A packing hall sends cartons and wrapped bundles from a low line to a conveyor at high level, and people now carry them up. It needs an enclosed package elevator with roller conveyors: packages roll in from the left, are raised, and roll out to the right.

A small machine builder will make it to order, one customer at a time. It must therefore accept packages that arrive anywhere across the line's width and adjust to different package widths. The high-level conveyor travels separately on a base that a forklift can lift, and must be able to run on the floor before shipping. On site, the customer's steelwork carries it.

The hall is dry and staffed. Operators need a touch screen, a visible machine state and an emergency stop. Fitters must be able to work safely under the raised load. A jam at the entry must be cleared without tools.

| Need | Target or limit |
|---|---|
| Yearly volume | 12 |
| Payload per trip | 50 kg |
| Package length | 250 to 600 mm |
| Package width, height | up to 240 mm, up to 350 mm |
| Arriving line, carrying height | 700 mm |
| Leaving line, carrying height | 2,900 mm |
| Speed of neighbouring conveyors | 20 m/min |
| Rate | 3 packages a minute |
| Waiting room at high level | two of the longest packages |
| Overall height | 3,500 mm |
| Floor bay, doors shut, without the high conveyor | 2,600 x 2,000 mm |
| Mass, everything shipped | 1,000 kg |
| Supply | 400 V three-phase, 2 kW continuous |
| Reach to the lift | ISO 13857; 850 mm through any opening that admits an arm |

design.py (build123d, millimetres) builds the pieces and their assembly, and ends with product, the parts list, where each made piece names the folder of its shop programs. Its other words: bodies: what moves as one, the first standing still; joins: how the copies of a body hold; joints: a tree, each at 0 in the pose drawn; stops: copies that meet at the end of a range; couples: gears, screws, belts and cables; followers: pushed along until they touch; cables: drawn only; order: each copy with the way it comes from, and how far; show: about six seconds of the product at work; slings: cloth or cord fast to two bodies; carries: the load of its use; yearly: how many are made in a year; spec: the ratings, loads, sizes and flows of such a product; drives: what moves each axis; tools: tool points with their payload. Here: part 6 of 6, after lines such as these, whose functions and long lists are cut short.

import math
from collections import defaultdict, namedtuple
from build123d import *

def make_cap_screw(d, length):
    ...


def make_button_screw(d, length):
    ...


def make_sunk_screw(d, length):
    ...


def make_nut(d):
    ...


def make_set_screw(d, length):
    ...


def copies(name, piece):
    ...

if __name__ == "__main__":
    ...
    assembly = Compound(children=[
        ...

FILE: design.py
        *copies("Button screw M6x12", make_button_screw(6, 12)),  # Button screw M6x12
        *copies("Button screw M6x16", make_button_screw(6, 16)),  # Button screw M6x16
        *copies("Button screw M6x20", make_button_screw(6, 20)),  # Button screw M6x20
        *copies("Button screw M6x30", make_button_screw(6, 30)),  # Button screw M6x30
        *copies("Button screw M8x12", make_button_screw(8, 12)),  # Button screw M8x12
        *copies("Button screw M8x20", make_button_screw(8, 20)),  # Button screw M8x20
        *copies("Cap screw M5x20", make_cap_screw(5, 20)),  # Cap screw M5x20
        *copies("Cap screw M6x16", make_cap_screw(6, 16)),  # Cap screw M6x16
        *copies("Cap screw M6x30", make_cap_screw(6, 30)),  # Cap screw M6x30
        *copies("Cap screw M6x35", make_cap_screw(6, 35)),  # Cap screw M6x35
        *copies("Cap screw M6x45", make_cap_screw(6, 45)),  # Cap screw M6x45
        *copies("Cap screw M8x20", make_cap_screw(8, 20)),  # Cap screw M8x20
        *copies("Nut M8", make_nut(8)),  # Nut M8
        *copies("Nut M10", make_nut(10)),  # Nut M10
        *copies("Nut M12", make_nut(12)),  # Nut M12
        *copies("Nut M14", make_nut(14)),  # Nut M14
        *copies("Nut M16", make_nut(16)),  # Nut M16
        *copies("Set screw M4x20", make_set_screw(4, 20)),  # Set screw M4x20
        *copies("Set screw M6x6", make_set_screw(6, 6)),  # Set screw M6x6
        *copies("Set screw M8x8", make_set_screw(8, 8)),  # Set screw M8x8
        *copies("Set screw M8x12", make_set_screw(8, 12)),  # Set screw M8x12
        *copies("Sunk screw M4x8", make_sunk_screw(4, 8)),  # Sunk screw M4x8
        *copies("Sunk screw M6x50", make_sunk_screw(6, 50)),  # Sunk screw M6x50
    ])
